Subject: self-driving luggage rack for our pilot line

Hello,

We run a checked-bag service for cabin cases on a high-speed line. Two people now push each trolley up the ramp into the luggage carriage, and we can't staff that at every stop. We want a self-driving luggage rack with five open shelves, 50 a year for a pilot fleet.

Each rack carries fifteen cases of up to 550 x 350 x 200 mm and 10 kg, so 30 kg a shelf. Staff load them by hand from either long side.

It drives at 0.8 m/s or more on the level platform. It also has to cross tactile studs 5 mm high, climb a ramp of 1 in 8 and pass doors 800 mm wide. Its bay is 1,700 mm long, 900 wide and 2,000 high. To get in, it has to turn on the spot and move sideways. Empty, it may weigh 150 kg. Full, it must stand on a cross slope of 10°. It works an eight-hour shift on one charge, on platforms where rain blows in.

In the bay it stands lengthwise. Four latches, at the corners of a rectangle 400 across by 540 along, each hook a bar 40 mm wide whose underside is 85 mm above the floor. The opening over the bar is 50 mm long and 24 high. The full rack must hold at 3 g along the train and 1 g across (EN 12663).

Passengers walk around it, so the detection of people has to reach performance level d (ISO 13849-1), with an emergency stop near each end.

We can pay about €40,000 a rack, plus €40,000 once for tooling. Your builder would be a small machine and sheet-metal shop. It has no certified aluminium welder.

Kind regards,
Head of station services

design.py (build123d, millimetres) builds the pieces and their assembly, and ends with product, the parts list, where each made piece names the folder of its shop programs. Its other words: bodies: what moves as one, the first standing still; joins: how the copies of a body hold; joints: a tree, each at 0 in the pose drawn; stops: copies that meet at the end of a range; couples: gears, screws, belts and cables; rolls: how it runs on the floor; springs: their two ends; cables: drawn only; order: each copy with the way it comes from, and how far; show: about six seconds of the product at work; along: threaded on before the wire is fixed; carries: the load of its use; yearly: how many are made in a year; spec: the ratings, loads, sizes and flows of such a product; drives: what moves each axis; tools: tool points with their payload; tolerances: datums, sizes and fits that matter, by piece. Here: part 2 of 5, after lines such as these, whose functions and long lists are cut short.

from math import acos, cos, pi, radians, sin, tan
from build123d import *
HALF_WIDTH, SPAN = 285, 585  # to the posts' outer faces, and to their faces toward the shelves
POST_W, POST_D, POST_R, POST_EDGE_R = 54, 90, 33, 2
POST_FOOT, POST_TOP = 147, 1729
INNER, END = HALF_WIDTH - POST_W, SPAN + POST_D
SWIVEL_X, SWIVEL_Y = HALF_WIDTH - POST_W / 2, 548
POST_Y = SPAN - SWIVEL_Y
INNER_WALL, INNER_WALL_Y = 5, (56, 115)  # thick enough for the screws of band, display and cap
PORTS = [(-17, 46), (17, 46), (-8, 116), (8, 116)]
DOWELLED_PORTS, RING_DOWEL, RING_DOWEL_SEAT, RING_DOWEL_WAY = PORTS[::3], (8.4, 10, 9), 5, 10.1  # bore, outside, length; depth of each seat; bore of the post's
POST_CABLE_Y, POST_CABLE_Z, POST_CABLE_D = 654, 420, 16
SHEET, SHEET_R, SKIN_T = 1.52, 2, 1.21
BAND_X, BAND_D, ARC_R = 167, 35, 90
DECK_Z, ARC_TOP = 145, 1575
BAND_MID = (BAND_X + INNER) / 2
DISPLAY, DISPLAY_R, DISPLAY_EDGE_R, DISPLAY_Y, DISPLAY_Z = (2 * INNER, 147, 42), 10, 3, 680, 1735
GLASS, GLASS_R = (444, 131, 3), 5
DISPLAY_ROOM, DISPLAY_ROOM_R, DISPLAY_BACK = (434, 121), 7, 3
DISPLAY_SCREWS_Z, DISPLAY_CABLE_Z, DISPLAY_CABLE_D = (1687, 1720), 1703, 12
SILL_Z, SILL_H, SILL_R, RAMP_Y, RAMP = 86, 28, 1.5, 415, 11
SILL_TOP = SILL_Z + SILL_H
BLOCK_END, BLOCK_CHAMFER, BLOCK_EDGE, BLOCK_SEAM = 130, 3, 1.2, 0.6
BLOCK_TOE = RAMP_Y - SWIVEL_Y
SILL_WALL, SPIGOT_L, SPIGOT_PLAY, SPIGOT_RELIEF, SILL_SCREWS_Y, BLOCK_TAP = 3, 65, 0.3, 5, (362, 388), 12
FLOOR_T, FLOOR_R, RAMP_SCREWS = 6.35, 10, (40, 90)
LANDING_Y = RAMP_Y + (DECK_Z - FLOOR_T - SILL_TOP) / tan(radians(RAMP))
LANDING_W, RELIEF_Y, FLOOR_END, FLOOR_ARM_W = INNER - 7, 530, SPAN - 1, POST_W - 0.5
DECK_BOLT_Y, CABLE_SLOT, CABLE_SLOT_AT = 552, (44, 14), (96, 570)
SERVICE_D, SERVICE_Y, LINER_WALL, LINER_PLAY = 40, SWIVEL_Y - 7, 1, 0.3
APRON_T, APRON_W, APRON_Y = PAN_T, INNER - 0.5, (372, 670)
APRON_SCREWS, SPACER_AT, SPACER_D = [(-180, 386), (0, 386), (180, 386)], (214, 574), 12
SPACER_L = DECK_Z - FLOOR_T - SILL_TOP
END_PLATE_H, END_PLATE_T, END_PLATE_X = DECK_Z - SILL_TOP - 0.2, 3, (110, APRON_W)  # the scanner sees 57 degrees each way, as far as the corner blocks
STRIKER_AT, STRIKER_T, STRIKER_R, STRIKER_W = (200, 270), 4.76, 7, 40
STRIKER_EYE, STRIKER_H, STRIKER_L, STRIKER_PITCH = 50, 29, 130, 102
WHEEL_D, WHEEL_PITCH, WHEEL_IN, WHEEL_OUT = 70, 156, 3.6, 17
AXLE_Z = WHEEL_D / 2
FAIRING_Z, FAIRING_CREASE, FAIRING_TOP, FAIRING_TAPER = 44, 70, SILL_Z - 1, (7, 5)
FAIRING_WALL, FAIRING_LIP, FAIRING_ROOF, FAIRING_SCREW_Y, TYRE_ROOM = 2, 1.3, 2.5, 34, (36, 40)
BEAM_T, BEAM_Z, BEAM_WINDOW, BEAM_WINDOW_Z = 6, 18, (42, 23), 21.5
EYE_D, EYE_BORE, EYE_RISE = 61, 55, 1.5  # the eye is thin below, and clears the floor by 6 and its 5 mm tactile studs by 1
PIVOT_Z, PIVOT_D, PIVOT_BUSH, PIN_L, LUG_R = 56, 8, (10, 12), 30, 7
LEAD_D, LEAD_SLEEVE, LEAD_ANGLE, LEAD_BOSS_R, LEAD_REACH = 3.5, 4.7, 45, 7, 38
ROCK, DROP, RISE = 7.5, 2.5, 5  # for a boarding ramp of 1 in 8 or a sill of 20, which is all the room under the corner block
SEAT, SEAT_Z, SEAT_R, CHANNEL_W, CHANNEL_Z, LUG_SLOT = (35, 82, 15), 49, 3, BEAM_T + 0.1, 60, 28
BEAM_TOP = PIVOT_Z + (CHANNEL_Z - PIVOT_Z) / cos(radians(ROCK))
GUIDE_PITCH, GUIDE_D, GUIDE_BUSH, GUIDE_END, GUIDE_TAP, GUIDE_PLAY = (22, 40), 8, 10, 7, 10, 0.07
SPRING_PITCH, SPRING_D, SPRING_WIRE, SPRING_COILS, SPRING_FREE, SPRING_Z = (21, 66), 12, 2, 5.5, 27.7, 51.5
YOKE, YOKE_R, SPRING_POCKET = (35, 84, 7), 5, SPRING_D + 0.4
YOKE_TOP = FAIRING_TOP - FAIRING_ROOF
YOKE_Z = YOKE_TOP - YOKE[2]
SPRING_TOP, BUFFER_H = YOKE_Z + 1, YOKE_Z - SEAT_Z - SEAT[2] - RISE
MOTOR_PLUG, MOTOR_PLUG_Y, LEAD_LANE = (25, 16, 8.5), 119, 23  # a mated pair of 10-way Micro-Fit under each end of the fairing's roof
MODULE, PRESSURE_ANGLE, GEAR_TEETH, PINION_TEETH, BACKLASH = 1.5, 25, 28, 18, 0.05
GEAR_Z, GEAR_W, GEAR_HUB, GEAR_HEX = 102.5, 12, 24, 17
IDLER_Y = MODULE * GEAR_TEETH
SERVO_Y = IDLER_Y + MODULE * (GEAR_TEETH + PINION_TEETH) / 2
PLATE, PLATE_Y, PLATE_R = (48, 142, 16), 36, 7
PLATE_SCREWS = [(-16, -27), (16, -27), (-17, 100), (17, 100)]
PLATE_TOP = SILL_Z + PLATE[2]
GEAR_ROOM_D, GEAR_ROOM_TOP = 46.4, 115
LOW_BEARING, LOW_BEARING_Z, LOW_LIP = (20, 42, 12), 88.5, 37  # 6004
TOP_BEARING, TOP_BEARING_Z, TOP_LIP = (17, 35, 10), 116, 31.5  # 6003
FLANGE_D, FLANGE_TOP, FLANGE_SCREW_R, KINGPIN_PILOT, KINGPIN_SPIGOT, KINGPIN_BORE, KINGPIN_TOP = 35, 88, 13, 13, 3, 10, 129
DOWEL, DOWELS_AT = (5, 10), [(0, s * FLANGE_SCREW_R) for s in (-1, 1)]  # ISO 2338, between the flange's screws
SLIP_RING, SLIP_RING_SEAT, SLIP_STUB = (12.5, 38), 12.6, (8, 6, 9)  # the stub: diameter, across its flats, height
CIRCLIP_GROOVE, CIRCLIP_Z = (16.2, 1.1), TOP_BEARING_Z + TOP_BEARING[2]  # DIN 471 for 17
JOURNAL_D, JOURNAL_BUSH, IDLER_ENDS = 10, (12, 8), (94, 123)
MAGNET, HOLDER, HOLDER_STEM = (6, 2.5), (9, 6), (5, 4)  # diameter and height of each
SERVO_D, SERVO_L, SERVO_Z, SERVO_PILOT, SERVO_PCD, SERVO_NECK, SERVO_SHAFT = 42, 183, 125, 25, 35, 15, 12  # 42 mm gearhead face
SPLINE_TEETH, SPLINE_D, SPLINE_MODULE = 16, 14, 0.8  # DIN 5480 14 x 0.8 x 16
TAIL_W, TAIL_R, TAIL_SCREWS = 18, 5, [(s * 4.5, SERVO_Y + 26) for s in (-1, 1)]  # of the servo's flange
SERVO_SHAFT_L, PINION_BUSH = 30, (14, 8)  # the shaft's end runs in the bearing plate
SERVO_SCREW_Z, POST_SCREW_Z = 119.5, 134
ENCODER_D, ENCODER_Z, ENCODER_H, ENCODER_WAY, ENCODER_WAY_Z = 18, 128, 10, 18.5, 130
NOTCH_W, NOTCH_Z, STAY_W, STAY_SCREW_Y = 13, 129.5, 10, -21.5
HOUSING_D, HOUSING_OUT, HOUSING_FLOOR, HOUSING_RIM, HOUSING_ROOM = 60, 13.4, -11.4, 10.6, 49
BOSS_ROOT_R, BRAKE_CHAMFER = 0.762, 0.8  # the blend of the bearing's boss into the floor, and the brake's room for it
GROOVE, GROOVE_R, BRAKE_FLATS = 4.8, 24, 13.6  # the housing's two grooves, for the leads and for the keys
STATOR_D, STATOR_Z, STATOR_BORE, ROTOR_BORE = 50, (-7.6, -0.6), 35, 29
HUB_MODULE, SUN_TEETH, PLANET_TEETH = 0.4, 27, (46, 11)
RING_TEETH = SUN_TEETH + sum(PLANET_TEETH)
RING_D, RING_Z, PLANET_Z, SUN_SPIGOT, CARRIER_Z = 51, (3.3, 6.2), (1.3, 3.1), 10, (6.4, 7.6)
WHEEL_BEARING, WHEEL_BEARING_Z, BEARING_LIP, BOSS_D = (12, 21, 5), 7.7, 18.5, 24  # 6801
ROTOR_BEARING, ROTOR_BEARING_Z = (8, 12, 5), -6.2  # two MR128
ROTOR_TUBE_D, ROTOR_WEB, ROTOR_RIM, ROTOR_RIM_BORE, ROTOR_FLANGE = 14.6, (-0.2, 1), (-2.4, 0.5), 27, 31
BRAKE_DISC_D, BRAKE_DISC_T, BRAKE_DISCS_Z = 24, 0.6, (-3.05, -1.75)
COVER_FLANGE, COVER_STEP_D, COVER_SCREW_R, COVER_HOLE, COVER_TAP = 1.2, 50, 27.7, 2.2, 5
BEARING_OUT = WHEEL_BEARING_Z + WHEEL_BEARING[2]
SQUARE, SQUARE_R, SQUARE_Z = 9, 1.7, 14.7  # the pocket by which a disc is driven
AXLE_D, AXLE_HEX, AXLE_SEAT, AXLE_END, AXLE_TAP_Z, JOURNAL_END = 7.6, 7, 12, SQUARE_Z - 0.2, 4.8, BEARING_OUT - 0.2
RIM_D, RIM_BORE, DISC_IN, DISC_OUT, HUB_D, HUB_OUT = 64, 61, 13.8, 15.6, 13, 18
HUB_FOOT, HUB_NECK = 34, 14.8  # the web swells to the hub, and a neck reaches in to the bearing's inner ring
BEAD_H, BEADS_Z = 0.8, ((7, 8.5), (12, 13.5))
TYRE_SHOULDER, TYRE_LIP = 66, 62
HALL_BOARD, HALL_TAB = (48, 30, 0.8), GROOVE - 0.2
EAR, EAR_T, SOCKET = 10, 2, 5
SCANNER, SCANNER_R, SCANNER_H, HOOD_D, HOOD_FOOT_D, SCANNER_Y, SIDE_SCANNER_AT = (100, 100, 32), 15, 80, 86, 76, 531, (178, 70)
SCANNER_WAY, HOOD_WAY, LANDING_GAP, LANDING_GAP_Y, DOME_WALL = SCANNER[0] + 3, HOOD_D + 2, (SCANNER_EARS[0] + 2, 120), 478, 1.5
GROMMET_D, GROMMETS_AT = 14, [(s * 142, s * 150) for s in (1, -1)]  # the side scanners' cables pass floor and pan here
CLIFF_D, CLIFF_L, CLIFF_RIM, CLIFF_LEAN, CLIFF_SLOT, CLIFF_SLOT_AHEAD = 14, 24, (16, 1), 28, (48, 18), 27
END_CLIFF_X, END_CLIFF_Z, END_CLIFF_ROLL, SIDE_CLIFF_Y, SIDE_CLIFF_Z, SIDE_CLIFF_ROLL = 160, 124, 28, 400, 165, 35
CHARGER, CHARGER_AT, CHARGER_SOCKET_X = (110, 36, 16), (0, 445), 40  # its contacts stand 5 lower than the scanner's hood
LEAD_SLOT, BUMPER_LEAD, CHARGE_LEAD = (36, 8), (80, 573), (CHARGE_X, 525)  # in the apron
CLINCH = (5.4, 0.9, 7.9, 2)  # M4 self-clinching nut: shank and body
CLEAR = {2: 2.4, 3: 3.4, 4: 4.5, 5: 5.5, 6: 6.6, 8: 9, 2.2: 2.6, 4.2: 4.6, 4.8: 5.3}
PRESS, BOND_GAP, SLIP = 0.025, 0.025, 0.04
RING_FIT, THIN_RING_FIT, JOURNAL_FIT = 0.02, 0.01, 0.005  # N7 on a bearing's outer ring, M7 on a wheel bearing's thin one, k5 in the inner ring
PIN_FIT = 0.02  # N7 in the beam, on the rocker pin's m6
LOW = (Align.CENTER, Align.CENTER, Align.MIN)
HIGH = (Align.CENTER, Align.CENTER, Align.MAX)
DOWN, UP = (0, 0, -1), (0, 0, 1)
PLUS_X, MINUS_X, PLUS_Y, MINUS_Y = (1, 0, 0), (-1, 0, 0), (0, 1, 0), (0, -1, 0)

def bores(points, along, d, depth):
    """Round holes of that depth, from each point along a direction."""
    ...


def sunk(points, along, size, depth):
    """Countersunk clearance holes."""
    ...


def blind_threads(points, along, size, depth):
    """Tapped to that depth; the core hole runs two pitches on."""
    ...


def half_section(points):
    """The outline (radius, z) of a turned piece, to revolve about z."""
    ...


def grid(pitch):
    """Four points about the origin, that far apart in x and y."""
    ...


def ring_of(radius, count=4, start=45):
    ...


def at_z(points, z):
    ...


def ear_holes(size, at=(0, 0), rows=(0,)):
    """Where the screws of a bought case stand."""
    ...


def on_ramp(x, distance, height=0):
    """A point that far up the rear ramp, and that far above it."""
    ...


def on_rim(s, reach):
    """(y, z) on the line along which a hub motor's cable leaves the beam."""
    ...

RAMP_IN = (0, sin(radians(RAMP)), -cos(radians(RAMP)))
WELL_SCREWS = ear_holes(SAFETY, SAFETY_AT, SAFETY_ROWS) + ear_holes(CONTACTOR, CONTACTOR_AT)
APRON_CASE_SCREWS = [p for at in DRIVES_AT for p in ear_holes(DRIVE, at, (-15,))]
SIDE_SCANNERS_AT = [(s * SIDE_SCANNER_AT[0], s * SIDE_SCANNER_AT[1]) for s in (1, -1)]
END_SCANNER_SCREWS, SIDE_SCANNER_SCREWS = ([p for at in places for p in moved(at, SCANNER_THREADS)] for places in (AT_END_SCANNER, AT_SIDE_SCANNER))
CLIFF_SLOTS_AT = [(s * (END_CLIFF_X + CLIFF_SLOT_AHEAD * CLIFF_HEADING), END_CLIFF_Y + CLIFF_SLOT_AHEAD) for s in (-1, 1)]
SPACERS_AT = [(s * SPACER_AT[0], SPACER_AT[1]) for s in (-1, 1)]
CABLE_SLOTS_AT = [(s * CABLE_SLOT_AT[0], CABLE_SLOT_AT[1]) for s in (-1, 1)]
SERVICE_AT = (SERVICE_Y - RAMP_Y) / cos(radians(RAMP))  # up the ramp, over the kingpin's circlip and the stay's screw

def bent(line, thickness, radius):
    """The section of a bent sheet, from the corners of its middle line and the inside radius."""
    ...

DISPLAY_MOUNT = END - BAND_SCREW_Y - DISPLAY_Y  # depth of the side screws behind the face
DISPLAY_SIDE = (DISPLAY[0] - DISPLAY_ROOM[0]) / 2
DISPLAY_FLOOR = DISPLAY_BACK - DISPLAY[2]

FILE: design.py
def make_display_housing():
    """The face is z = 0, y is up."""
    with BuildPart() as part:
        with BuildSketch():
            RectangleRounded(*DISPLAY[:2], DISPLAY_R)
        extrude(amount=-DISPLAY[2])
        fillet(part.edges().group_by(Axis.Z)[-1], DISPLAY_EDGE_R)
        with BuildSketch():
            RectangleRounded(*GLASS[:2], GLASS_R)
        extrude(amount=-GLASS[2], mode=Mode.SUBTRACT)
        with BuildSketch():
            RectangleRounded(*DISPLAY_ROOM, DISPLAY_ROOM_R)
        extrude(amount=DISPLAY_FLOOR, mode=Mode.SUBTRACT)
        for s in (-1, 1):
            add(bores([(s * INNER, z - DISPLAY_Z, DISPLAY_MOUNT) for z in DISPLAY_SCREWS_Z], (-s, 0, 0), CLEAR[4.8], DISPLAY_SIDE), mode=Mode.SUBTRACT)
            add(bores([(s * INNER, DISPLAY_CABLE_Z - DISPLAY_Z, POST_CABLE_Y - DISPLAY_Y)], (-s, 0, 0), DISPLAY_CABLE_D, DISPLAY_SIDE), mode=Mode.SUBTRACT)
    return part.part


def make_display_glass():
    with BuildPart() as part:
        with BuildSketch():
            RectangleRounded(GLASS[0] - 0.6, GLASS[1] - 0.6, GLASS_R)
        extrude(amount=GLASS[2])
    return part.part


# ---------------------------------------------------------------- base

SPIGOT = (POST_W - 2 * (SILL_WALL + SPIGOT_PLAY), SILL_H - 2 * (SILL_WALL + SPIGOT_PLAY))
SPIGOT_TOP = SILL_TOP - SILL_WALL  # the screws draw it against the sill's upper wall
BLOCK_SIDE = [(BLOCK_TOE, SILL_Z), (BLOCK_END, SILL_Z), (BLOCK_END, POST_FOOT), (BLOCK_TOE + (POST_FOOT - SILL_TOP) / tan(radians(RAMP)), POST_FOOT), (BLOCK_TOE, SILL_TOP)]
GEAR_AXES = [(0, 0), (0, IDLER_Y), (0, SERVO_Y)]
STAY_SLOT = (NOTCH_W, NOTCH_W - STAY_SCREW_Y)
SERVO_SCREWS = [(x, SERVO_Y + y) for x, y in ring_of(SERVO_PCD / 2)]
RAMP_HOLES = [(x, y - SWIVEL_Y, z) for x, y, z in (on_ramp(0, d) for d in RAMP_SCREWS)]
SPIGOT_HOLES = [(0, y - SWIVEL_Y) for y in SILL_SCREWS_Y]


def spigot_edge():
    """Both flanks and the tip of the spigot, with a relief for the cutter at each root."""
    x, root, tip = SPIGOT[0] / 2, BLOCK_TOE - 2 * SPIGOT_RELIEF, BLOCK_TOE - SPIGOT_L
    with BuildLine() as edge:
        ThreePointArc((x, BLOCK_TOE), (x - SPIGOT_RELIEF, BLOCK_TOE - SPIGOT_RELIEF), (x, root))
        Polyline((x, root), (x, tip + 1), (x - 1, tip), (0, tip))
        mirror(about=Plane.YZ)
    return edge.wire()


def servo_seat(less=0.0):
    """The servo's flange and its pocket: a disc that centres it, and a tail that takes its torque."""
    with BuildSketch() as seat:
        with Locations((0, SERVO_Y)):
            Circle(GEAR_ROOM_D / 2 - less)
            Rectangle(TAIL_W - 2 * less, PLATE_Y + PLATE[1] / 2 - SERVO_Y - less, align=(Align.CENTER, Align.MIN))
        fillet(seat.vertices().group_by(Axis.Y)[-2], TAIL_R + less)
        fillet(seat.vertices().group_by(Axis.Y)[-1], TAIL_R - less)
    return seat.sketch


def corner_block(hand):
    """Carries the post and houses the steering gears and the servo, which all go in and come out from below."""
    with BuildPart() as part:
        with BuildSketch(Plane.YZ):
            Polygon(*BLOCK_SIDE, align=None)
        extrude(amount=POST_W / 2, both=True)
        chamfer(part.edges().filter_by(Axis.Z).group_by(Axis.Y)[-1], BLOCK_CHAMFER)
        upper = [edge for edge in part.edges() if edge.center().Z > SILL_TOP + 5 and edge.bounding_box().min.Z > SILL_TOP - 1]
        chamfer([edge for edge in upper if abs(edge.center().X) > 1 or edge.center().Y > BLOCK_END - 1], BLOCK_EDGE)
        with BuildSketch(Plane.XY.offset(SILL_Z)):  # seam line in the outer side, under the post's edge
            with Locations((POST_W / 2, POST_Y)):
                RegularPolygon(BLOCK_SEAM, 4)
        extrude(amount=POST_FOOT - SILL_Z, mode=Mode.SUBTRACT)
        with BuildSketch(Plane.XY.offset(SPIGOT_TOP)):  # spigot for the sill
            with BuildLine():
                add(spigot_edge())
                Line((-SPIGOT[0] / 2, BLOCK_TOE), (SPIGOT[0] / 2, BLOCK_TOE))
            make_face()
        extrude(amount=SPIGOT[1], dir=DOWN)
        with BuildSketch(Plane.XY.offset(SILL_Z)):  # seat of the bearing plate and room for the gears
            with Locations((0, PLATE_Y)):
                RectangleRounded(*PLATE[:2], PLATE_R)
        extrude(amount=PLATE[2], mode=Mode.SUBTRACT)
        add(bores(at_z(GEAR_AXES, PLATE_TOP), UP, GEAR_ROOM_D, GEAR_ROOM_TOP - PLATE_TOP), mode=Mode.SUBTRACT)
        extrude(Pos(0, 0, PLATE_TOP) * servo_seat(), SERVO_Z - PLATE_TOP, dir=UP, mode=Mode.SUBTRACT)
        add(bores([(0, SERVO_Y, SERVO_Z)], UP, SERVO_D + 1, 40), mode=Mode.SUBTRACT)
        add(bores(at_z(TAIL_SCREWS, SERVO_Z), UP, 4, BLOCK_TAP) + bores(at_z(TAIL_SCREWS, SERVO_Z + BLOCK_TAP), UP, CLEAR[4], 40), mode=Mode.SUBTRACT)
        for (x, y), through, seat, z in zip(GEAR_AXES, (TOP_LIP, JOURNAL_BUSH[0]), (TOP_BEARING[1] - RING_FIT, ENCODER_D + SLIP), (TOP_BEARING_Z, ENCODER_Z)):
            add(bores([(x, y, GEAR_ROOM_TOP)], UP, through, 40) + bores([(x, y, z)], UP, seat, 40), mode=Mode.SUBTRACT)
        add(bores(at_z(DOWELLED_PORTS, POST_FOOT), DOWN, RING_DOWEL[1], RING_DOWEL_SEAT), mode=Mode.SUBTRACT)
        add(bores(at_z(PORTS, POST_FOOT), DOWN, CLEAR[8], 20) + bores(at_z(PORTS, POST_SCREW_Z), DOWN, 13.5, POST_SCREW_Z - SILL_Z), mode=Mode.SUBTRACT)
        add(blind_threads(at_z(PLATE_SCREWS, PLATE_TOP), UP, 5, BLOCK_TAP), mode=Mode.SUBTRACT)
        add(bores(at_z(SPIGOT_HOLES, SILL_TOP), DOWN, 6, SILL_H) + blind_threads(RAMP_HOLES, RAMP_IN, 6, BLOCK_TAP), mode=Mode.SUBTRACT)
        with BuildSketch(Plane.XY.offset(ENCODER_WAY_Z)):  # the encoder slides out from under the post to the service plug
            with Locations((0, IDLER_Y / 2)):
                SlotCenterToCenter(IDLER_Y, ENCODER_WAY, rotation=90)
        extrude(amount=POST_FOOT - ENCODER_WAY_Z, mode=Mode.SUBTRACT)
        with Locations((0, 0, NOTCH_Z)):  # way for the cables of slip ring and encoder
            Box(POST_W, NOTCH_W, 30, align=(Align.MAX, Align.CENTER, Align.MIN), mode=Mode.SUBTRACT)
        with BuildSketch(Plane.XY.offset(NOTCH_Z)):  # seat of the slip ring's stay, under the service plug
            with Locations((0, STAY_SCREW_Y / 2)):
                SlotOverall(*reversed(STAY_SLOT), rotation=90)
        extrude(amount=POST_FOOT - NOTCH_Z, mode=Mode.SUBTRACT)
        add(blind_threads([(0, STAY_SCREW_Y, NOTCH_Z)], DOWN, 3, BLOCK_TAP / 2), mode=Mode.SUBTRACT)
        if hand < 0:
            mirror(about=Plane.YZ, mode=Mode.REPLACE)
    return part.part


def make_corner_block_a():
    return corner_block(1)


def make_corner_block_b():
    return corner_block(-1)


def make_sill():
    with BuildPart() as part:
        with BuildSketch(Plane.XZ):
            RectangleRounded(POST_W, SILL_H, SILL_R)
            Rectangle(POST_W - 2 * SILL_WALL, SILL_H - 2 * SILL_WALL, mode=Mode.SUBTRACT)
        extrude(amount=RAMP_Y, both=True)
        add(bores([(0, s * y, SILL_H / 2) for s in (-1, 1) for y in SILL_SCREWS_Y], DOWN, CLEAR[6], SILL_WALL), mode=Mode.SUBTRACT)
    return part.part


FLOOR_ARM = (FLOOR_END - RAMP_Y) / cos(radians(RAMP))
FLOOR_THREADS = [(x, s * y) for s in (-1, 1) for x, y in APRON_SCREWS]
STRIKERS_AT = grid([2 * v for v in STRIKER_AT])
STRIKER_SCREWS = [(x, y + s * STRIKER_PITCH / 2) for x, y in STRIKERS_AT for s in (-1, 1)]
FLOOR_SILL_SCREWS = [(a * SWIVEL_X, s * y) for s in (-1, 1) for a in (-1, 1) for y in SILL_SCREWS_Y]


def make_floor():
    """Ramps up over the corner blocks at both ends; between them it levels out as a landing for the deck."""
    mid, lead = FLOOR_T / 2, FLOOR_T / 2 * tan(radians(RAMP / 2))
    foot = (RAMP_Y - lead, SILL_TOP + mid)

    def strip(half):
        return Plane.YZ * bent([(-y, z) for y, z in reversed(half)] + half, FLOOR_T, FLOOR_R)

    with BuildPart() as part:
        extrude(strip([foot, on_ramp(0, RELIEF_Y - RAMP_Y, mid)[1:]]), HALF_WIDTH, both=True)
        extrude(strip([foot, (LANDING_Y - lead, DECK_Z - mid), (FLOOR_END, DECK_Z - mid)]), LANDING_W, both=True)
        for s in (-1, 1):
            extrude(Pos(s * HALF_WIDTH, 0, 0) * strip([foot, on_ramp(0, FLOOR_ARM, mid)[1:]]), FLOOR_ARM_W, dir=(-s, 0, 0))
        holes = bores(at_z(FLOOR_THREADS, SILL_TOP), UP, 5, FLOOR_T) + bores(at_z(STRIKER_SCREWS, SILL_TOP), UP, 8, FLOOR_T)
        holes += bores(at_z(SIDE_SCANNER_SCREWS + WELL_SCREWS, SILL_TOP), UP, 4, FLOOR_T)
        holes += bores(at_z(SIDE_SCANNERS_AT, SILL_TOP), UP, HOOD_WAY, FLOOR_T) + bores(at_z(GROMMETS_AT, SILL_TOP), UP, GROMMET_D, FLOOR_T)
        holes += sunk(at_z(FLOOR_SILL_SCREWS, SILL_TOP + FLOOR_T), DOWN, 6, FLOOR_T)
        end = sunk([on_ramp(s * SWIVEL_X, d, FLOOR_T) for s in (-1, 1) for d in RAMP_SCREWS], RAMP_IN, 6, FLOOR_T)
        end += bores([(s * BAND_MID, DECK_BOLT_Y, DECK_Z) for s in (-1, 1)], DOWN, CLEAR[4.8], FLOOR_T) + bores(at_z(SPACERS_AT, DECK_Z), DOWN, 5, FLOOR_T)
        end += bores([on_ramp(s * SWIVEL_X, SERVICE_AT, FLOOR_T) for s in (-1, 1)], RAMP_IN, SERVICE_D, FLOOR_T)
        gap = Plane(on_ramp(0, LANDING_GAP_Y - RAMP_Y), PLUS_X, -Vector(RAMP_IN))  # the end scanner goes in and out through it
        end += [gap * Box(*LANDING_GAP, SCANNER[2], align=(Align.CENTER, Align.MIN, Align.CENTER), mode=Mode.PRIVATE)]
        add(holes + end + [Rot(0, 0, 180) * hole for hole in end], mode=Mode.SUBTRACT)
        with BuildSketch(Plane.XY.offset(DECK_Z)):
            with Locations(*[(x, s * y) for x, y in CABLE_SLOTS_AT for s in (-1, 1)]):
                SlotOverall(*CABLE_SLOT)
        extrude(amount=-FLOOR_T, mode=Mode.SUBTRACT)
    return part.part


APRON_NUTS = APRON_CASE_SCREWS + ear_holes(CHARGER, CHARGER_AT)


def make_apron():
    """Closes the room under the ramp, and carries the wheel drives and the bumper. z = 0 is its underside."""
    with BuildPart() as part:
        with BuildSketch():
            with Locations((0, sum(APRON_Y) / 2)):
                RectangleRounded(2 * APRON_W, APRON_Y[1] - APRON_Y[0], 3)
            with Locations(*APRON_SCREWS, *SPACERS_AT):
                Circle(CLEAR[5] / 2, mode=Mode.SUBTRACT)
            with Locations(*APRON_NUTS):
                Circle(CLINCH[0] / 2, mode=Mode.SUBTRACT)
            with Locations((0, SCANNER_Y)):
                Circle(HOOD_WAY / 2, mode=Mode.SUBTRACT)
            with Locations(*CLIFF_SLOTS_AT):  # the cliff sensors look through them
                RectangleRounded(*reversed(CLIFF_SLOT), 3, mode=Mode.SUBTRACT)
            with Locations(BUMPER_LEAD, CHARGE_LEAD):
                SlotOverall(*LEAD_SLOT, rotation=90, mode=Mode.SUBTRACT)
        extrude(amount=APRON_T)
    return part.part


def make_apron_spacer():
    with BuildPart() as part:
        Cylinder(SPACER_D / 2, SPACER_L, align=LOW)
        chamfer(part.edges().filter_by(GeomType.CIRCLE), 0.4)
        Cylinder(CLEAR[5] / 2, SPACER_L, align=LOW, mode=Mode.SUBTRACT)
    return part.part


def make_end_plate():
    """Black acrylic: closes the slot under an end panel beside the scanner's view, and holds a cliff sensor. x is from the rack's middle."""
    with BuildPart() as part:
        with BuildSketch():
            with Locations((END_PLATE_X[0], 0)):
                Rectangle(END_PLATE_X[1] - END_PLATE_X[0], END_PLATE_H, align=Align.MIN)
            with Locations((END_CLIFF_X, END_CLIFF_Z - SILL_TOP)):
                Circle(CLIFF_D / 2, mode=Mode.SUBTRACT)
        extrude(amount=END_PLATE_T)
    return part.part


def make_striker():
    """The carriage's latches hook into four of them, beside the sills. z = 0 is the floor's underside."""
    # the full rack pulls one with 1.9 kN at 1 g across and 3.1 kN at 3 g along (EN 12663); it yields at about 10
    mid, side = STRIKER_T / 2, (STRIKER_EYE + STRIKER_T) / 2
    half = [(side, mid - STRIKER_H), (side, -mid), (STRIKER_L / 2, -mid)]
    with BuildPart() as part:
        extrude(Plane.XZ * bent([(-x, z) for x, z in reversed(half)] + half, STRIKER_T, STRIKER_R), STRIKER_W / 2, both=True)
        add(bores([(s * STRIKER_PITCH / 2, 0, 0) for s in (-1, 1)], DOWN, CLEAR[8], STRIKER_T), mode=Mode.SUBTRACT)
    return part.part


# ---------------------------------------------------------------- bogies


def fairing_outline(z, inset, taper):
    with BuildSketch(Plane.XY.offset(z)) as outline:
        Rectangle(POST_W - 2 * (inset + taper[0]), 2 * (BLOCK_END - inset - taper[1]))
        chamfer(outline.vertices(), BLOCK_CHAMFER - inset / 2)
    return outline.sketch

def make_fairing():
    """The tapered foot of the corner block."""
    # the wheels stand inside it, so it swivels with them; it turns only while the scanners find its sweep clear
    with BuildPart() as part:
        for lip, wall, top, mode in ((0, 0, FAIRING_TOP, Mode.ADD), (FAIRING_LIP, FAIRING_WALL, YOKE_TOP, Mode.SUBTRACT)):
            rows = ((FAIRING_Z, lip, FAIRING_TAPER), (FAIRING_CREASE, wall, (0, 0)), (top, wall, (0, 0)))
            loft([fairing_outline(*row) for row in rows], ruled=True, mode=mode)
        with BuildSketch(Plane.XY.offset(YOKE_TOP)):  # openings for the tyres at full rise and rock
            with GridLocations(0, WHEEL_PITCH, 1, 2):
                RectangleRounded(*TYRE_ROOM, 4)
        extrude(amount=FAIRING_ROOF, mode=Mode.SUBTRACT)
        add(bores([(0, 0, FAIRING_TOP)], DOWN, FLANGE_D + 0.6, FAIRING_ROOF), mode=Mode.SUBTRACT)
        add(sunk([(0, s * FAIRING_SCREW_Y, FAIRING_TOP) for s in (-1, 1)], DOWN, 3, FAIRING_ROOF), mode=Mode.SUBTRACT)
    return part.part


EYES = [(s * WHEEL_PITCH / 2, AXLE_Z) for s in (-1, 1)]


def beam_outline():
    """At the end of the rock, one of its sloping shoulders lies flat against the seat."""
    reach = WHEEL_PITCH / 2
    shoulder = BEAM_TOP - reach * tan(radians(ROCK))
    with BuildSketch() as outline:
        Polygon((-reach, BEAM_Z), (reach, BEAM_Z), (reach, shoulder), (0, BEAM_TOP), (-reach, shoulder), align=None)
        with Locations(*[(y, z + EYE_RISE) for y, z in EYES]):
            Circle(EYE_D / 2)
        with Locations((0, PIVOT_Z)):
            Circle(LUG_R)
        with Locations(*[on_rim(s, LEAD_REACH - LEAD_BOSS_R) for s in (-1, 1)]):  # makes up for the cable's groove in the eye
            Circle(LEAD_BOSS_R)
        with Locations((0, BEAM_WINDOW_Z + BEAM_WINDOW[1] / 2)):
            RectangleRounded(*BEAM_WINDOW, 2, mode=Mode.SUBTRACT)
    return outline.sketch


def make_beam():
    """Runs between the discs of both twin wheels and holds their motors in its eyes."""
    with BuildPart() as part:
        extrude(Plane.YZ * beam_outline(), BEAM_T / 2, both=True)
        add(bores([(-BEAM_T, y, z) for y, z in EYES], PLUS_X, EYE_BORE, 2 * BEAM_T), mode=Mode.SUBTRACT)
        add(bores([(-BEAM_T, 0, PIVOT_Z)], PLUS_X, PIVOT_D - PIN_FIT, 2 * BEAM_T), mode=Mode.SUBTRACT)
        with BuildSketch(Plane.YZ.offset(BEAM_T / 2)):  # open grooves, in which the motors' leads are potted
            for s in (-1, 1):
                with Locations(on_rim(s, EYE_BORE / 2)):
                    Rectangle(2 * (LEAD_REACH - EYE_BORE / 2) + 1, GROOVE, rotation=-s * LEAD_ANGLE)
        extrude(amount=-LEAD_SLEEVE, mode=Mode.SUBTRACT)
    return part.part


RIM = [(RIM_D / 2, WHEEL_IN), *[(RIM_D / 2 + rise, z) for a, b in BEADS_Z for rise, z in ((0, a), (BEAD_H, a), (BEAD_H, b), (0, b))], (RIM_D / 2, DISC_OUT)]
HUB = [(HUB_FOOT / 2, DISC_OUT), (HUB_D / 2, HUB_OUT), (0, HUB_OUT)]
DISC_PROFILE = [(0, BEARING_OUT), (HUB_NECK / 2, BEARING_OUT), (HUB_NECK / 2, DISC_IN), (RIM_BORE / 2, DISC_IN), (RIM_BORE / 2, WHEEL_IN), *RIM, *HUB]


def drive_square(less=0.0):
    with BuildSketch() as square:
        RectangleRounded(SQUARE - less, SQUARE - less, SQUARE_R)
    return square.sketch


def make_wheel_disc():
    """Two beads on its rim key the tread against the side scrub of steering."""
    with BuildPart() as part:
        revolve(half_section(DISC_PROFILE), Axis.Z)
        extrude(drive_square(), SQUARE_Z, dir=UP, mode=Mode.SUBTRACT)
        add(sunk([(0, 0, HUB_OUT)], DOWN, 5, HUB_OUT), mode=Mode.SUBTRACT)
    return part.part


def make_tyre():
    """Crowned polyurethane tread, moulded on the primed disc; its lip stands proud of the face."""
    with BuildPart() as part:
        with BuildSketch(Plane.XZ):
            with BuildLine():
                tread = ThreePointArc((TYRE_SHOULDER / 2, WHEEL_IN), (WHEEL_D / 2, (WHEEL_IN + WHEEL_OUT) / 2), (TYRE_SHOULDER / 2, WHEEL_OUT))
                Polyline(tread @ 1, (TYRE_LIP / 2, WHEEL_OUT), (TYRE_LIP / 2, DISC_OUT), *reversed(RIM), tread @ 0)
            make_face()
        revolve(axis=Axis.Z)
    return part.part


# ---------------------------------------------------------------- suspension


def make_spring_seat():
    """Slides on the guide posts, and has a bush for the rocker pin in each cheek. Its channel steers the beam, and its roof stops it."""
    # the two rocker bushes are reamed in line to a slip fit on the pin after they are pressed in
    top = SEAT_Z + SEAT[2]
    with BuildPart() as part:
        with BuildSketch(Plane.XY.offset(SEAT_Z)):
            RectangleRounded(*SEAT[:2], SEAT_R)
            with Locations(*grid(GUIDE_PITCH)):
                Circle(GUIDE_BUSH / 2, mode=Mode.SUBTRACT)
            SlotOverall(LUG_SLOT, CHANNEL_W, rotation=90, mode=Mode.SUBTRACT)
        extrude(amount=SEAT[2])
        with Locations((0, 0, CHANNEL_Z)):
            Box(CHANNEL_W, SEAT[1], SEAT[2], align=HIGH, mode=Mode.SUBTRACT)
        add(bores(at_z(grid(SPRING_PITCH), top), DOWN, SPRING_POCKET, top - SPRING_Z), mode=Mode.SUBTRACT)
        add(bores([(-SEAT[0] / 2, 0, PIVOT_Z)], PLUS_X, PIVOT_BUSH[0], SEAT[0]), mode=Mode.SUBTRACT)
    return part.part


def make_yoke():
    """Two dowels pass it the steering torque, 2.6 kN each at the peak; the screws only hold it on."""
    # the dowels' holes are reamed through yoke and kingpin together, and the two stay a pair
    with BuildPart() as part:
        with BuildSketch(Plane.XY.offset(YOKE_Z)):
            RectangleRounded(*YOKE[:2], YOKE_R)
            Circle(KINGPIN_PILOT / 2, mode=Mode.SUBTRACT)
            with Locations(*grid(GUIDE_PITCH)):
                Circle(GUIDE_END / 2, mode=Mode.SUBTRACT)
            with Locations(*DOWELS_AT):
                Circle(DOWEL[0] / 2, mode=Mode.SUBTRACT)
            with Locations((0, -FAIRING_SCREW_Y), (0, FAIRING_SCREW_Y)):
                Circle(1.5, mode=Mode.SUBTRACT)
        extrude(amount=YOKE[2])
        add(sunk(at_z(ring_of(FLANGE_SCREW_R), YOKE_Z), UP, 5, YOKE[2]), mode=Mode.SUBTRACT)
        add(bores(at_z(grid(SPRING_PITCH), YOKE_Z), UP, SPRING_POCKET, SPRING_TOP - YOKE_Z), mode=Mode.SUBTRACT)
    return part.part


def guide_post_profile():
    shaft, end = (GUIDE_D - GUIDE_PLAY) / 2, (GUIDE_END + PRESS) / 2
    foot, tip = SEAT_Z - DROP, YOKE_TOP - 0.2
    return [(0, foot), (shaft - 0.4, foot), (shaft, foot + 0.4), (shaft, YOKE_Z), (end, YOKE_Z), (end, tip - 0.8), (end - 0.3, tip), (0, tip)]


def make_guide_post():
    """Pressed into the yoke up to its shoulder. A screw in its foot ends the drop; with the four out, seat, beam and wheels come off below."""
    with BuildPart() as part:
        revolve(half_section(guide_post_profile()), Axis.Z)
        add(blind_threads([(0, 0, SEAT_Z - DROP)], UP, 5, GUIDE_TAP), mode=Mode.SUBTRACT)
    return part.part


def tube(bore, outside, z0, z1):
    with BuildPart() as part:
        revolve(half_section([(bore / 2, z0), (outside / 2, z0), (outside / 2, z1), (bore / 2, z1)]), Axis.Z)
    return part.part


def make_spring():
    return tube(SPRING_D - 2 * SPRING_WIRE, SPRING_D, 0, SPRING_TOP - SPRING_Z)


def make_buffer():
    with BuildPart() as part:
        Cone(4.2, 5, BUFFER_H, align=HIGH)
    return part.part


# ---------------------------------------------------------------- steering

HEX_Z = (LOW_BEARING_Z + LOW_BEARING[2] - 0.5, TOP_BEARING_Z - 0.5)


def kingpin_profile():
    bore, pilot, flange, low, top, groove = (d / 2 for d in (KINGPIN_BORE, KINGPIN_PILOT - SLIP, FLANGE_D, LOW_BEARING[0] + JOURNAL_FIT, TOP_BEARING[0] + JOURNAL_FIT, CIRCLIP_GROOVE[0]))
    foot, clip = YOKE_TOP - KINGPIN_SPIGOT, CIRCLIP_Z + CIRCLIP_GROOVE[1]
    under = [(bore + 0.5, foot), (pilot - 0.3, foot), (pilot, foot + 0.3), (pilot, YOKE_TOP), (flange, YOKE_TOP)]
    shank = [(flange, FLANGE_TOP), (low + 3, FLANGE_TOP), (low + 3, LOW_BEARING_Z), (low, LOW_BEARING_Z), (low, HEX_Z[1] - 0.5), (low - 0.5, HEX_Z[1]), (top, HEX_Z[1])]
    tip = [(top, CIRCLIP_Z), (groove, CIRCLIP_Z), (groove, clip), (top, clip), (top, KINGPIN_TOP - 0.5), (top - 0.5, KINGPIN_TOP)]
    seat, floor = SLIP_RING_SEAT / 2, KINGPIN_TOP - SLIP_RING[1]
    return under + shank + tip + [(seat + 0.3, KINGPIN_TOP), (seat, KINGPIN_TOP - 0.3), (seat, floor), (bore, floor), (bore, foot + 0.5)]


def hexagon_flats(across, z0, z1):
    """What is milled off a shaft to leave a hexagon."""
    with BuildPart() as waste:
        with BuildSketch(Plane.XY.offset(z0)):
            Circle(across)
            RegularPolygon(across / 2, 6, major_radius=False, mode=Mode.SUBTRACT)
        extrude(amount=z1 - z0)
    return waste.part


def make_kingpin():
    """Hollow for the slip ring; its hexagon takes the steering gear."""
    with BuildPart() as part:
        revolve(half_section(kingpin_profile()), Axis.Z)
        add(hexagon_flats(GEAR_HEX + SLIP, *HEX_Z), mode=Mode.SUBTRACT)
        add(bores(at_z(ring_of(FLANGE_SCREW_R), YOKE_TOP), UP, 5, LOW_BEARING_Z - YOKE_TOP), mode=Mode.SUBTRACT)
        add(bores(at_z(DOWELS_AT, YOKE_TOP), UP, DOWEL[0], LOW_BEARING_Z - YOKE_TOP), mode=Mode.SUBTRACT)
    return part.part


def polar(r, a):
    return (r * cos(a), r * sin(a))


def gear_outline(teeth):
    """Involute teeth, the first on +x."""
    # the scrub of 44 N m gives 1,500 MPa on the pinion's flanks, which case-hardened steel endures; the room is packed with EP2 lithium grease
    pitch, pressure = MODULE * teeth / 2, radians(PRESSURE_ANGLE)
    base, tip, root = pitch * cos(pressure), pitch + MODULE, pitch - 1.25 * MODULE
    start = max(base, root + MODULE / 4)

    def flank(r):
        a = acos(min(base / r, 1))
        return (pi * MODULE - 2 * BACKLASH) / (4 * pitch) + tan(pressure) - pressure - tan(a) + a

    radii, step = [start + (tip - start) * f for f in (0, 0.15, 0.45, 1)], 2 * pi / teeth
    foot = flank(start) + 0.1 * MODULE / root
    with BuildSketch() as outline:
        with BuildLine():
            for a in (k * step for k in range(teeth)):
                for s in (-1, 1):
                    Line(polar(root, a + s * foot), polar(start, a + s * flank(start)))
                    Spline(*[polar(r, a + s * flank(r)) for r in radii])
                Line(polar(tip, a - flank(tip)), polar(tip, a + flank(tip)))
                Line(polar(root, a + foot), polar(root, a + step - foot))
        make_face()
    return outline.sketch


GEAR_HUB_Z = (LOW_BEARING_Z + LOW_BEARING[2], TOP_BEARING_Z - 0.1)
GEAR_BORE, GEAR_LEAD_IN = GEAR_HEX + 3 * SLIP, (1.6, 0.8)


def make_steering_gear():
    """Set on the kingpin's hexagon with retaining compound, on the bench, so that it has no play there."""
    with BuildPart() as part:
        extrude(Pos(0, 0, GEAR_Z) * gear_outline(GEAR_TEETH), GEAR_W, dir=UP)
        add(bores([(0, 0, GEAR_HUB_Z[0])], UP, GEAR_HUB, GEAR_HUB_Z[1] - GEAR_HUB_Z[0]))
        with BuildSketch():
            RegularPolygon(GEAR_BORE / 2, 6, major_radius=False)
        extrude(amount=TOP_BEARING_Z, mode=Mode.SUBTRACT)
        with Locations((0, 0, GEAR_HUB_Z[0])):
            Cone(GEAR_HEX / 2 + GEAR_LEAD_IN[0], GEAR_HEX / 2, GEAR_LEAD_IN[1], align=LOW, mode=Mode.SUBTRACT)
    return part.part


def idler_shaft_profile():
    journal, collar, (low, top) = (JOURNAL_D - SLIP) / 2, JOURNAL_BUSH[0] / 2 + 1, IDLER_ENDS
    pocket, floor = HOLDER_STEM[0] / 2, top - HOLDER_STEM[1] - 0.5
    lower = [(0, low), (journal - 0.5, low), (journal, low + 0.5), (journal, PLATE_TOP), (collar, PLATE_TOP)]
    upper = [(collar, GEAR_ROOM_TOP - 0.2), (journal, GEAR_ROOM_TOP - 0.2), (journal, top - 0.5), (journal - 0.5, top)]
    return lower + upper + [(pocket, top), (pocket, floor), (0, floor)]


def make_idler():
    """Turns one to one with the kingpin, and carries the encoder's magnet on its upper journal."""
    with BuildPart() as part:
        extrude(Pos(0, 0, GEAR_Z) * gear_outline(GEAR_TEETH), GEAR_W, dir=UP)
        revolve(half_section(idler_shaft_profile()), Axis.Z)
    return part.part


def magnet_holder_profile():
    stem, r, pocket, floor = (HOLDER_STEM[0] - SLIP) / 2, HOLDER[0] / 2, MAGNET[0] / 2 + 0.05, HOLDER[1] - MAGNET[1]
    outside = [(0, -HOLDER_STEM[1]), (stem - 0.3, -HOLDER_STEM[1]), (stem, 0.3 - HOLDER_STEM[1]), (stem, 0), (r, 0), (r, HOLDER[1] - 0.3), (r - 0.3, HOLDER[1])]
    return outside + [(pocket, HOLDER[1]), (pocket, floor), (0, floor)]


def make_magnet_holder():
    """Brass, so that no steel lies beside the magnet or within 3.5 under it. z = 0 is the journal's end."""
    with BuildPart() as part:
        revolve(half_section(magnet_holder_profile()), Axis.Z)
    return part.part


def spline(shaft):
    """The corners of the shaft's teeth or of the hub's gaps, with straight flanks at 30 degrees."""
    pitch = SPLINE_MODULE * SPLINE_TEETH / 2
    root, tip = (SPLINE_D / 2 - SPLINE_MODULE * (depth + 0.1 * shaft) for depth in (1, 0))
    half = lambda r: (pi * SPLINE_MODULE / 4 - BOND_GAP * shaft + ((SPLINE_D - SPLINE_MODULE) / 2 - r) * tan(radians(30))) / pitch
    return [polar(r, 2 * pi * k / SPLINE_TEETH + s * half(r)) for k in range(SPLINE_TEETH) for s, r in ((-1, root), (-1, tip), (1, tip), (1, root))]


def make_pinion():
    """Slides up the gearhead's spline to its shoulder, and is set with retaining compound. The flanks bear 50 MPa in scrub and 75 at the peak."""
    with BuildPart() as part:
        with BuildSketch(Plane.XY.offset(GEAR_Z)):
            add(gear_outline(PINION_TEETH))
            Polygon(*spline(shaft=False), align=None, mode=Mode.SUBTRACT)
        extrude(amount=GEAR_W)
        with Locations((0, 0, GEAR_Z + GEAR_W)):
            Cone(SERVO_SHAFT / 2, SPLINE_D / 2 + 0.1, (SPLINE_D - SERVO_SHAFT) / 2 + 0.1, align=HIGH, mode=Mode.SUBTRACT)
    return part.part


def make_servo_flange():
    """Screwed to the gearhead on the bench. With the bogie and the gear train off, its two screws let the servo down out of the post."""
    with BuildPart() as part:
        extrude(Pos(0, 0, GEAR_ROOM_TOP) * servo_seat(SLIP), SERVO_Z - GEAR_ROOM_TOP, dir=UP)
        add(bores([(0, SERVO_Y, SERVO_Z)], DOWN, SERVO_PILOT, 20) + bores(at_z(SERVO_SCREWS + TAIL_SCREWS, SERVO_Z), DOWN, CLEAR[4], 20), mode=Mode.SUBTRACT)
        add(bores(at_z(SERVO_SCREWS, SERVO_SCREW_Z), DOWN, 8, 20), mode=Mode.SUBTRACT)
    return part.part


PLATE_SCREW_Z = SILL_Z + 5.5


def plate_outline():
    with BuildSketch() as outline:
        with Locations((0, PLATE_Y)):
            RectangleRounded(PLATE[0] - 0.1, PLATE[1] - 0.1, PLATE_R + 0.5)
    return outline.sketch


def make_bearing_plate():
    """Closes the gear room, passes the corner's load to the lower bearing, and holds the lower ends of idler and servo shaft."""
    with BuildPart() as part:
        with BuildSketch(Plane.XY.offset(SILL_Z)):
            add(plate_outline())
            Circle(LOW_LIP / 2, mode=Mode.SUBTRACT)
            with Locations((0, IDLER_Y)):
                Circle(JOURNAL_BUSH[0] / 2, mode=Mode.SUBTRACT)
            with Locations((0, SERVO_Y)):
                Circle(PINION_BUSH[0] / 2, mode=Mode.SUBTRACT)
            with Locations(*PLATE_SCREWS):
                Circle(CLEAR[5] / 2, mode=Mode.SUBTRACT)
        extrude(amount=PLATE[2])
        add(bores([(0, 0, LOW_BEARING_Z + LOW_BEARING[2])], DOWN, LOW_BEARING[1] - RING_FIT, PLATE[2]), mode=Mode.SUBTRACT)
        add(bores(at_z(PLATE_SCREWS, PLATE_SCREW_Z), DOWN, 9.5, PLATE[2]), mode=Mode.SUBTRACT)
    return part.part


def make_servo_case():
    """z = 0 is the gearhead's face. Its lead plugs into its top, and has slack in the post to follow it down."""
    r, shaft, pilot = SERVO_D / 2, SERVO_NECK / 2 + 0.05, (SERVO_PILOT - SLIP) / 2
    gearhead, motor = 83, 148
    face = [(0, 8), (shaft, 8), (shaft, -2), (pilot, -2), (pilot, 0), (r, 0)]
    with BuildPart() as part:
        revolve(half_section(face + [(r, gearhead), (r - 1, gearhead), (r - 1, motor), (r, motor), (r, SERVO_L), (0, SERVO_L)]), Axis.Z)
        add(bores(at_z(ring_of(SERVO_PCD / 2), 0), UP, 4, 10), mode=Mode.SUBTRACT)
        add(bores([(0, 6, SERVO_L)], UP, 10, SOCKET))
    return part.part


def make_servo_shaft():
    low, shoulder = GEAR_Z - SERVO_Z, GEAR_Z + GEAR_W - SERVO_Z
    with BuildPart() as part:
        add(bores([(0, 0, -SERVO_SHAFT_L)], UP, SERVO_SHAFT - BOND_GAP, SERVO_SHAFT_L))
        chamfer(part.edges().sort_by(Axis.Z)[0], 0.5)
        with BuildSketch(Plane.XY.offset(low)):
            Polygon(*spline(shaft=True), align=None)
        extrude(amount=GEAR_W)
        add(bores([(0, 0, shoulder)], UP, SERVO_NECK, 8 - shoulder))
    return part.part


def make_swivel_encoder():
    r = ENCODER_D / 2
    with BuildPart() as part:
        revolve(half_section([(0, 2), (6, 2), (6, 0), (r, 0), (r, ENCODER_H), (0, ENCODER_H)]), Axis.Z)
    return part.part


def make_slip_ring_case():
    """Turns with the kingpin, whose top is z = 0."""
    r, bore = SLIP_RING[0] / 2, SLIP_STUB[0] / 2 + 0.05
    with BuildPart() as part:
        revolve(half_section([(0, -SLIP_RING[1]), (r, -SLIP_RING[1]), (r, 0), (bore, 0), (bore, -SLIP_STUB[2]), (0, -SLIP_STUB[2])]), Axis.Z)
    return part.part


def make_slip_ring_stub():
    """Stands still; the cable to the wheel drive leaves its side."""
    d, flats, height = SLIP_STUB
    with BuildPart() as part:
        Cylinder(d / 2, height, align=HIGH)
        with BuildSketch():
            Circle(d / 2)
            Rectangle(flats, d, mode=Mode.INTERSECT)
        extrude(amount=height)
    return part.part


def make_slip_ring_stay():
    """A fork under the service plug; a dab of silicone joins it to the stub's flats."""
    with BuildPart() as part:
        with BuildSketch():
            with Locations((0, STAY_SCREW_Y)):
                Circle(STAY_W / 2)
                Rectangle(STAY_W, SLIP_STUB[0] / 2 - STAY_SCREW_Y, align=(Align.CENTER, Align.MIN))
                Circle(CLEAR[3] / 2, mode=Mode.SUBTRACT)
            RectangleRounded(SLIP_STUB[1] + 0.2, SLIP_STUB[0] + 3, 1, mode=Mode.SUBTRACT)
        extrude(amount=SHEET)
    return part.part


def make_cable_bush():
    """Keeps the wheel cables off the yoke's edge."""
    return tube(KINGPIN_BORE, KINGPIN_PILOT - 0.1, YOKE_Z, YOKE_TOP - KINGPIN_SPIGOT)


def make_motor_plug():
    """Both halves, with their latch. The slip ring's half takes its contacts once the cores are through the kingpin, and is bonded under the roof."""
    with BuildPart() as part:
        Box(*MOTOR_PLUG, align=HIGH)
        with Locations((0, 0, -MOTOR_PLUG[2])):
            Box(12, 4, 2.5, align=HIGH)
    return part.part


def make_cable_sleeve():
    """Lines the way from the post through the band."""
    return tube(POST_CABLE_D - 2, POST_CABLE_D - 0.1, 0, INNER - BAND_X + INNER_WALL + 1)


def make_lead_sleeve():
    """Lies in the housing's slot and in the beam's groove, and so clocks the one to the other. z = 0 is the axle."""
    return tube(LEAD_D + 0.2, LEAD_SLEEVE, GROOVE_R + GROOVE / 2, LEAD_REACH)


def make_display_sleeve():
    """Lines the way from the display into the post."""
    return tube(DISPLAY_CABLE_D - 2, DISPLAY_CABLE_D - 0.1, 0, DISPLAY_SIDE + INNER_WALL + 1)


def make_service_plug():
    """Pulls out of the floor; stay, slip ring, encoder and circlip come out through its hole."""
    with BuildPart() as part:
        Cylinder(SERVICE_D / 2 + 0.2, FLOOR_T - 1, align=HIGH)
        Cylinder(SERVICE_D / 2 + 2, 1, align=LOW)
    return part.part


def make_circlip():
    with BuildPart() as part:
        add(tube(CIRCLIP_GROOVE[0], 21, 0, 1))
        Box(12, 2, 2, align=(Align.MIN, Align.CENTER, Align.MIN), mode=Mode.SUBTRACT)
    return part.part


# ---------------------------------------------------------------- hub motors

BOSS_END = STATOR_Z[0]
COVER_SCREWS = ring_of(COVER_SCREW_R)
RING_SEAT, ROTOR_SEAT, LEAD_Z = RING_D + SLIP, ROTOR_BEARING[1] + BOND_GAP, (BEAM_T - LEAD_SLEEVE) / 2
ROTOR_BEARING_TOP, ORBIT = ROTOR_BEARING_Z + ROTOR_BEARING[2], HUB_MODULE * (SUN_TEETH + PLANET_TEETH[0]) / 2
CARRIER_D = 2 * ORBIT + 4


def housing_profile():
    """The turned shape; the ring-shaped room round the bearing boss is milled."""
    out, seat, bearing = HOUSING_D / 2, (EYE_BORE - SLIP) / 2, (WHEEL_BEARING[1] - THIN_RING_FIT) / 2
    outside = [(BEARING_LIP / 2, -HOUSING_OUT), (seat - 0.5, -HOUSING_OUT), (seat, 0.5 - HOUSING_OUT), (seat, BEAM_T / 2), (out, BEAM_T / 2), (out, HOUSING_RIM)]
    inside = [(RING_SEAT / 2 + 0.3, HOUSING_RIM), (RING_SEAT / 2, HOUSING_RIM - 0.3), (RING_SEAT / 2, RING_Z[0]), (STATOR_D / 2, RING_Z[0]), (STATOR_D / 2, BOSS_END)]
    return outside + inside + [(bearing + 0.3, BOSS_END), (bearing, BOSS_END - 0.3), (bearing, -BEARING_OUT), (BEARING_LIP / 2, -BEARING_OUT)]


def make_motor_housing():
    """Bonded into the beam's eye, up to its shoulder. One groove keys stator and Hall board; the other takes their leads to an open slot, which is potted."""
    with BuildPart() as part:
        revolve(half_section(housing_profile()), Axis.Z)
        add(tube(BOSS_D - SLIP, HOUSING_ROOM, HOUSING_FLOOR, BOSS_END), mode=Mode.SUBTRACT)
        fillet(part.edges().filter_by_position(Axis.Z, HOUSING_FLOOR - 0.01, HOUSING_FLOOR + 0.01).sort_by(SortBy.RADIUS)[0], BOSS_ROOT_R)
        add(blind_threads(at_z(COVER_SCREWS, HOUSING_RIM), DOWN, 2, COVER_TAP), mode=Mode.SUBTRACT)
        add(bores([(s * GROOVE_R, 0, HOUSING_FLOOR) for s in (-1, 1)], UP, GROOVE, HOUSING_RIM - HOUSING_FLOOR), mode=Mode.SUBTRACT)
        with Locations((GROOVE_R, 0, LEAD_Z - LEAD_SLEEVE / 2)):
            Box(HOUSING_D / 2, GROOVE, HOUSING_OUT, align=(Align.MIN, Align.CENTER, Align.MIN), mode=Mode.SUBTRACT)
    return part.part


def cover_profile():
    out, pilot, bearing, step = HOUSING_D / 2, RING_D / 2, (WHEEL_BEARING[1] - THIN_RING_FIT) / 2, HOUSING_RIM + COVER_FLANGE
    recess = (CARRIER_D / 2 + 0.5, WHEEL_BEARING_Z + 0.2)
    outer = [(BEARING_LIP / 2, HOUSING_OUT), (COVER_STEP_D / 2, HOUSING_OUT), (COVER_STEP_D / 2, step), (out, step)]
    inner = [(out, HOUSING_RIM), (pilot, HOUSING_RIM), (pilot, RING_Z[1] + 0.3), (pilot - 0.3, RING_Z[1]), (recess[0], RING_Z[1]), recess]
    return outer + inner + [(bearing + 0.3, recess[1]), (bearing, recess[1] + 0.3), (bearing, BEARING_OUT), (BEARING_LIP / 2, BEARING_OUT)]


def make_motor_cover():
    """Its pilot holds the ring gear on its shoulder."""
    with BuildPart() as part:
        revolve(half_section(cover_profile()), Axis.Z)
        add(bores(at_z(COVER_SCREWS, HOUSING_RIM), UP, COVER_HOLE, COVER_FLANGE), mode=Mode.SUBTRACT)
    return part.part


def axle_profile():
    r, journal, middle = AXLE_D / 2, (WHEEL_BEARING[0] + JOURNAL_FIT) / 2, (ROTOR_BEARING[0] - BOND_GAP) / 2
    end = [(0, -AXLE_END), (journal - 0.3, -AXLE_END), (journal - 0.3, -JOURNAL_END)]
    left = end + [(journal, 0.5 - JOURNAL_END), (journal, -WHEEL_BEARING_Z), (journal + 1, -WHEEL_BEARING_Z)]
    collar = [(journal + 1, ROTOR_BEARING_Z - 0.3), (middle + 0.6, ROTOR_BEARING_Z - 0.3), (middle + 0.6, ROTOR_BEARING_Z)]
    right = [(middle, ROTOR_BEARING_Z), (middle, ROTOR_BEARING_TOP - 0.3), (r, ROTOR_BEARING_TOP + 0.2), (r, AXLE_SEAT), (0, AXLE_SEAT)]
    return left + collar + right


def make_axle():
    """Its hexagon is drawn to the floor of the planet carrier's socket; its square turns the far disc, whose screw clamps the bearing on the collar."""
    with BuildPart() as part:
        revolve(half_section(axle_profile()), Axis.Z)
        add(hexagon_flats(AXLE_HEX - SLIP, CARRIER_Z[0], AXLE_SEAT), mode=Mode.SUBTRACT)
        with BuildSketch(Plane.XY.offset(-AXLE_END)):
            Circle(WHEEL_BEARING[0])
            add(drive_square(SLIP), mode=Mode.SUBTRACT)
        extrude(amount=AXLE_END - JOURNAL_END, mode=Mode.SUBTRACT)
        for end, way in ((AXLE_SEAT, DOWN), (-AXLE_END, UP)):
            add(blind_threads([(0, 0, end)], way, 5, abs(end) - AXLE_TAP_Z), mode=Mode.SUBTRACT)
    return part.part


def rotor_hub_profile():
    """The turned shape; the room between tube and rim is milled."""
    bore, neck, rim, flange, sun = (d / 2 for d in (ROTOR_SEAT, ROTOR_TUBE_D - SLIP, ROTOR_BORE - SLIP, ROTOR_FLANGE, SUN_SPIGOT))
    start, (rim_low, rim_top), top = ROTOR_BEARING_Z + 0.2, ROTOR_RIM, ROTOR_WEB[1]
    outside = [(bore, start), (neck - 0.3, start), (neck, start + 0.3), (neck, rim_low), (rim - 0.3, rim_low), (rim, rim_low + 0.3), (rim, rim_top), (flange, rim_top), (flange, top)]
    return outside + [(sun + 0.2, top), (sun, top - 0.2), (sun, ROTOR_BEARING_TOP), (bore, ROTOR_BEARING_TOP)]


def two_flats(less=0.0):
    """The rotor hub's tube, where it drives the brake discs."""
    with BuildSketch() as section:
        Circle((ROTOR_TUBE_D - less) / 2)
        Rectangle(BRAKE_FLATS - less, ROTOR_TUBE_D, mode=Mode.INTERSECT)
    return section.sketch


def make_rotor_hub():
    """The sun is pressed in first; then the magnet ring is bonded on up to the flange, and the thin bearings are bonded in, as a press would close their play."""
    with BuildPart() as part:
        revolve(half_section(rotor_hub_profile()), Axis.Z)
        with BuildSketch(Plane.XY.offset(ROTOR_WEB[0])):
            Circle(ROTOR_RIM_BORE / 2)
            add(two_flats(SLIP), mode=Mode.SUBTRACT)
        extrude(amount=ROTOR_BEARING_Z - ROTOR_WEB[0], mode=Mode.SUBTRACT)
    return part.part


def make_hall_board():
    """Its tab lies in the same groove as the stator's key, which sets the commutation angle."""
    with BuildPart() as part:
        with BuildSketch():
            Circle(HALL_BOARD[0] / 2)
            with Locations((-GROOVE_R, 0)):
                Circle(HALL_TAB / 2)
            Circle(HALL_BOARD[1] / 2, mode=Mode.SUBTRACT)
        extrude(amount=HALL_BOARD[2])
    return part.part


def make_stator():
    """The stack with its key, and the end turns on both sides."""
    with BuildPart() as part:
        add(tube(STATOR_BORE, STATOR_D - SLIP, *STATOR_Z))
        add(tube(STATOR_BORE + 3, STATOR_D - 3, STATOR_Z[0] - 1.6, STATOR_Z[1] + 1.4))
        add(bores([(-GROOVE_R, 0, STATOR_Z[0])], UP, GROOVE - 0.1, STATOR_Z[1] - STATOR_Z[0]))
    return part.part


def make_magnet_ring():
    return tube(ROTOR_BORE, STATOR_BORE - 0.8, STATOR_Z[0] - 1, ROTOR_RIM[1])


def make_brake_body():
    """Magnet pot, armature, middle plate and counter-plate, bonded over the bearing boss. Springs of 21 N on four faces at radius 10, friction 0.35, give 0.3 N m."""
    r, cage, bore, room = ROTOR_BORE / 2 - 0.3, ROTOR_RIM_BORE / 2 - 0.3, ROTOR_TUBE_D / 2 + 0.4, BRAKE_DISC_D / 2 + 0.2
    top = ROTOR_WEB[0] - 0.3
    outside = [(BOSS_D / 2 + BRAKE_CHAMFER, HOUSING_FLOOR), (r, HOUSING_FLOOR), (r, ROTOR_RIM[0] - 0.4), (cage, ROTOR_RIM[0] - 0.4), (cage, top)]
    inside = [(bore, top), (bore, BOSS_END + 0.2), (BOSS_D / 2, BOSS_END + 0.2), (BOSS_D / 2, HOUSING_FLOOR + BRAKE_CHAMFER)]
    with BuildPart() as part:
        revolve(half_section(outside + inside), Axis.Z)
        add(bores([(0, 0, z - 0.05) for z in BRAKE_DISCS_Z], UP, 2 * room, BRAKE_DISC_T + 0.1), mode=Mode.SUBTRACT)
    return part.part


def make_brake_disc():
    """Floats on the rotor hub's flats, between two plates."""
    with BuildPart() as part:
        with BuildSketch():
            Circle(BRAKE_DISC_D / 2)
            add(two_flats(), mode=Mode.SUBTRACT)
        extrude(amount=BRAKE_DISC_T)
    return part.part


def make_ring_gear():
    """Its key lies in the housing's slot. The reducer's gears are drawn to their pitch circles."""
    with BuildPart() as part:
        add(tube(HUB_MODULE * RING_TEETH, RING_D, *RING_Z))
        with Locations((RING_D / 2, 0, RING_Z[0])):
            Box(6, GROOVE - 0.1, RING_Z[1] - RING_Z[0], align=LOW)
    return part.part


def make_sun():
    """Its spigot is ground to s6, and goes into the hub's reamed seat with retaining compound, up to the teeth."""
    with BuildPart() as part:
        add(tube(AXLE_D + 0.4, HUB_MODULE * SUN_TEETH, ROTOR_WEB[1], RING_Z[0]))
        add(tube(AXLE_D + 0.4, SUN_SPIGOT + PRESS, ROTOR_BEARING_TOP + 0.4, ROTOR_WEB[1]))
    return part.part

def make_carrier():
    """With its three stepped planets, and the hub that is the second wheel journal; its square turns the near disc."""
    journal, (low, top), (large, small) = (WHEEL_BEARING[0] + JOURNAL_FIT) / 2, CARRIER_Z, (HUB_MODULE * teeth - 0.2 for teeth in PLANET_TEETH)
    plate = [(0, low), (CARRIER_D / 2, low), (CARRIER_D / 2, top), (journal + 1, top)]
    hub = [(journal + 1, WHEEL_BEARING_Z), (journal, WHEEL_BEARING_Z), (journal, JOURNAL_END - 0.3), (journal - 0.3, JOURNAL_END), (0, JOURNAL_END)]
    with BuildPart() as part:
        revolve(half_section(plate + hub), Axis.Z)
        extrude(Pos(0, 0, JOURNAL_END) * drive_square(SLIP), AXLE_END - JOURNAL_END, dir=UP)
        add(bores(at_z(ring_of(ORBIT, 3), PLANET_Z[0]), UP, large, PLANET_Z[1] - PLANET_Z[0]) + bores(at_z(ring_of(ORBIT, 3), PLANET_Z[1]), UP, small, low - PLANET_Z[1]))
        with BuildSketch():
            RegularPolygon(AXLE_HEX / 2, 6, major_radius=False)
        extrude(amount=AXLE_SEAT, mode=Mode.SUBTRACT)
        Cylinder(CLEAR[5] / 2, AXLE_END, align=LOW, mode=Mode.SUBTRACT)
    return part.part


# ---------------------------------------------------------------- bought electrics


def case(size, sockets, rows=(0,)):
    """A case with two screw flanges. sockets: (x, y, z) on its sides, and the width of each."""
    with BuildPart() as part:
        Box(*size, align=LOW)
        Box(size[0] + 2 * EAR, size[1], EAR_T, align=LOW)
        add(bores(at_z(ear_holes(size, rows=rows), 0), UP, CLEAR[4], EAR_T), mode=Mode.SUBTRACT)
        for x, y, z, width in sockets:
            with Locations((x, y, z)):
                Box(*((2 * SOCKET, width) if abs(x) == size[0] / 2 else (width, 2 * SOCKET)), 8)
    return part.part
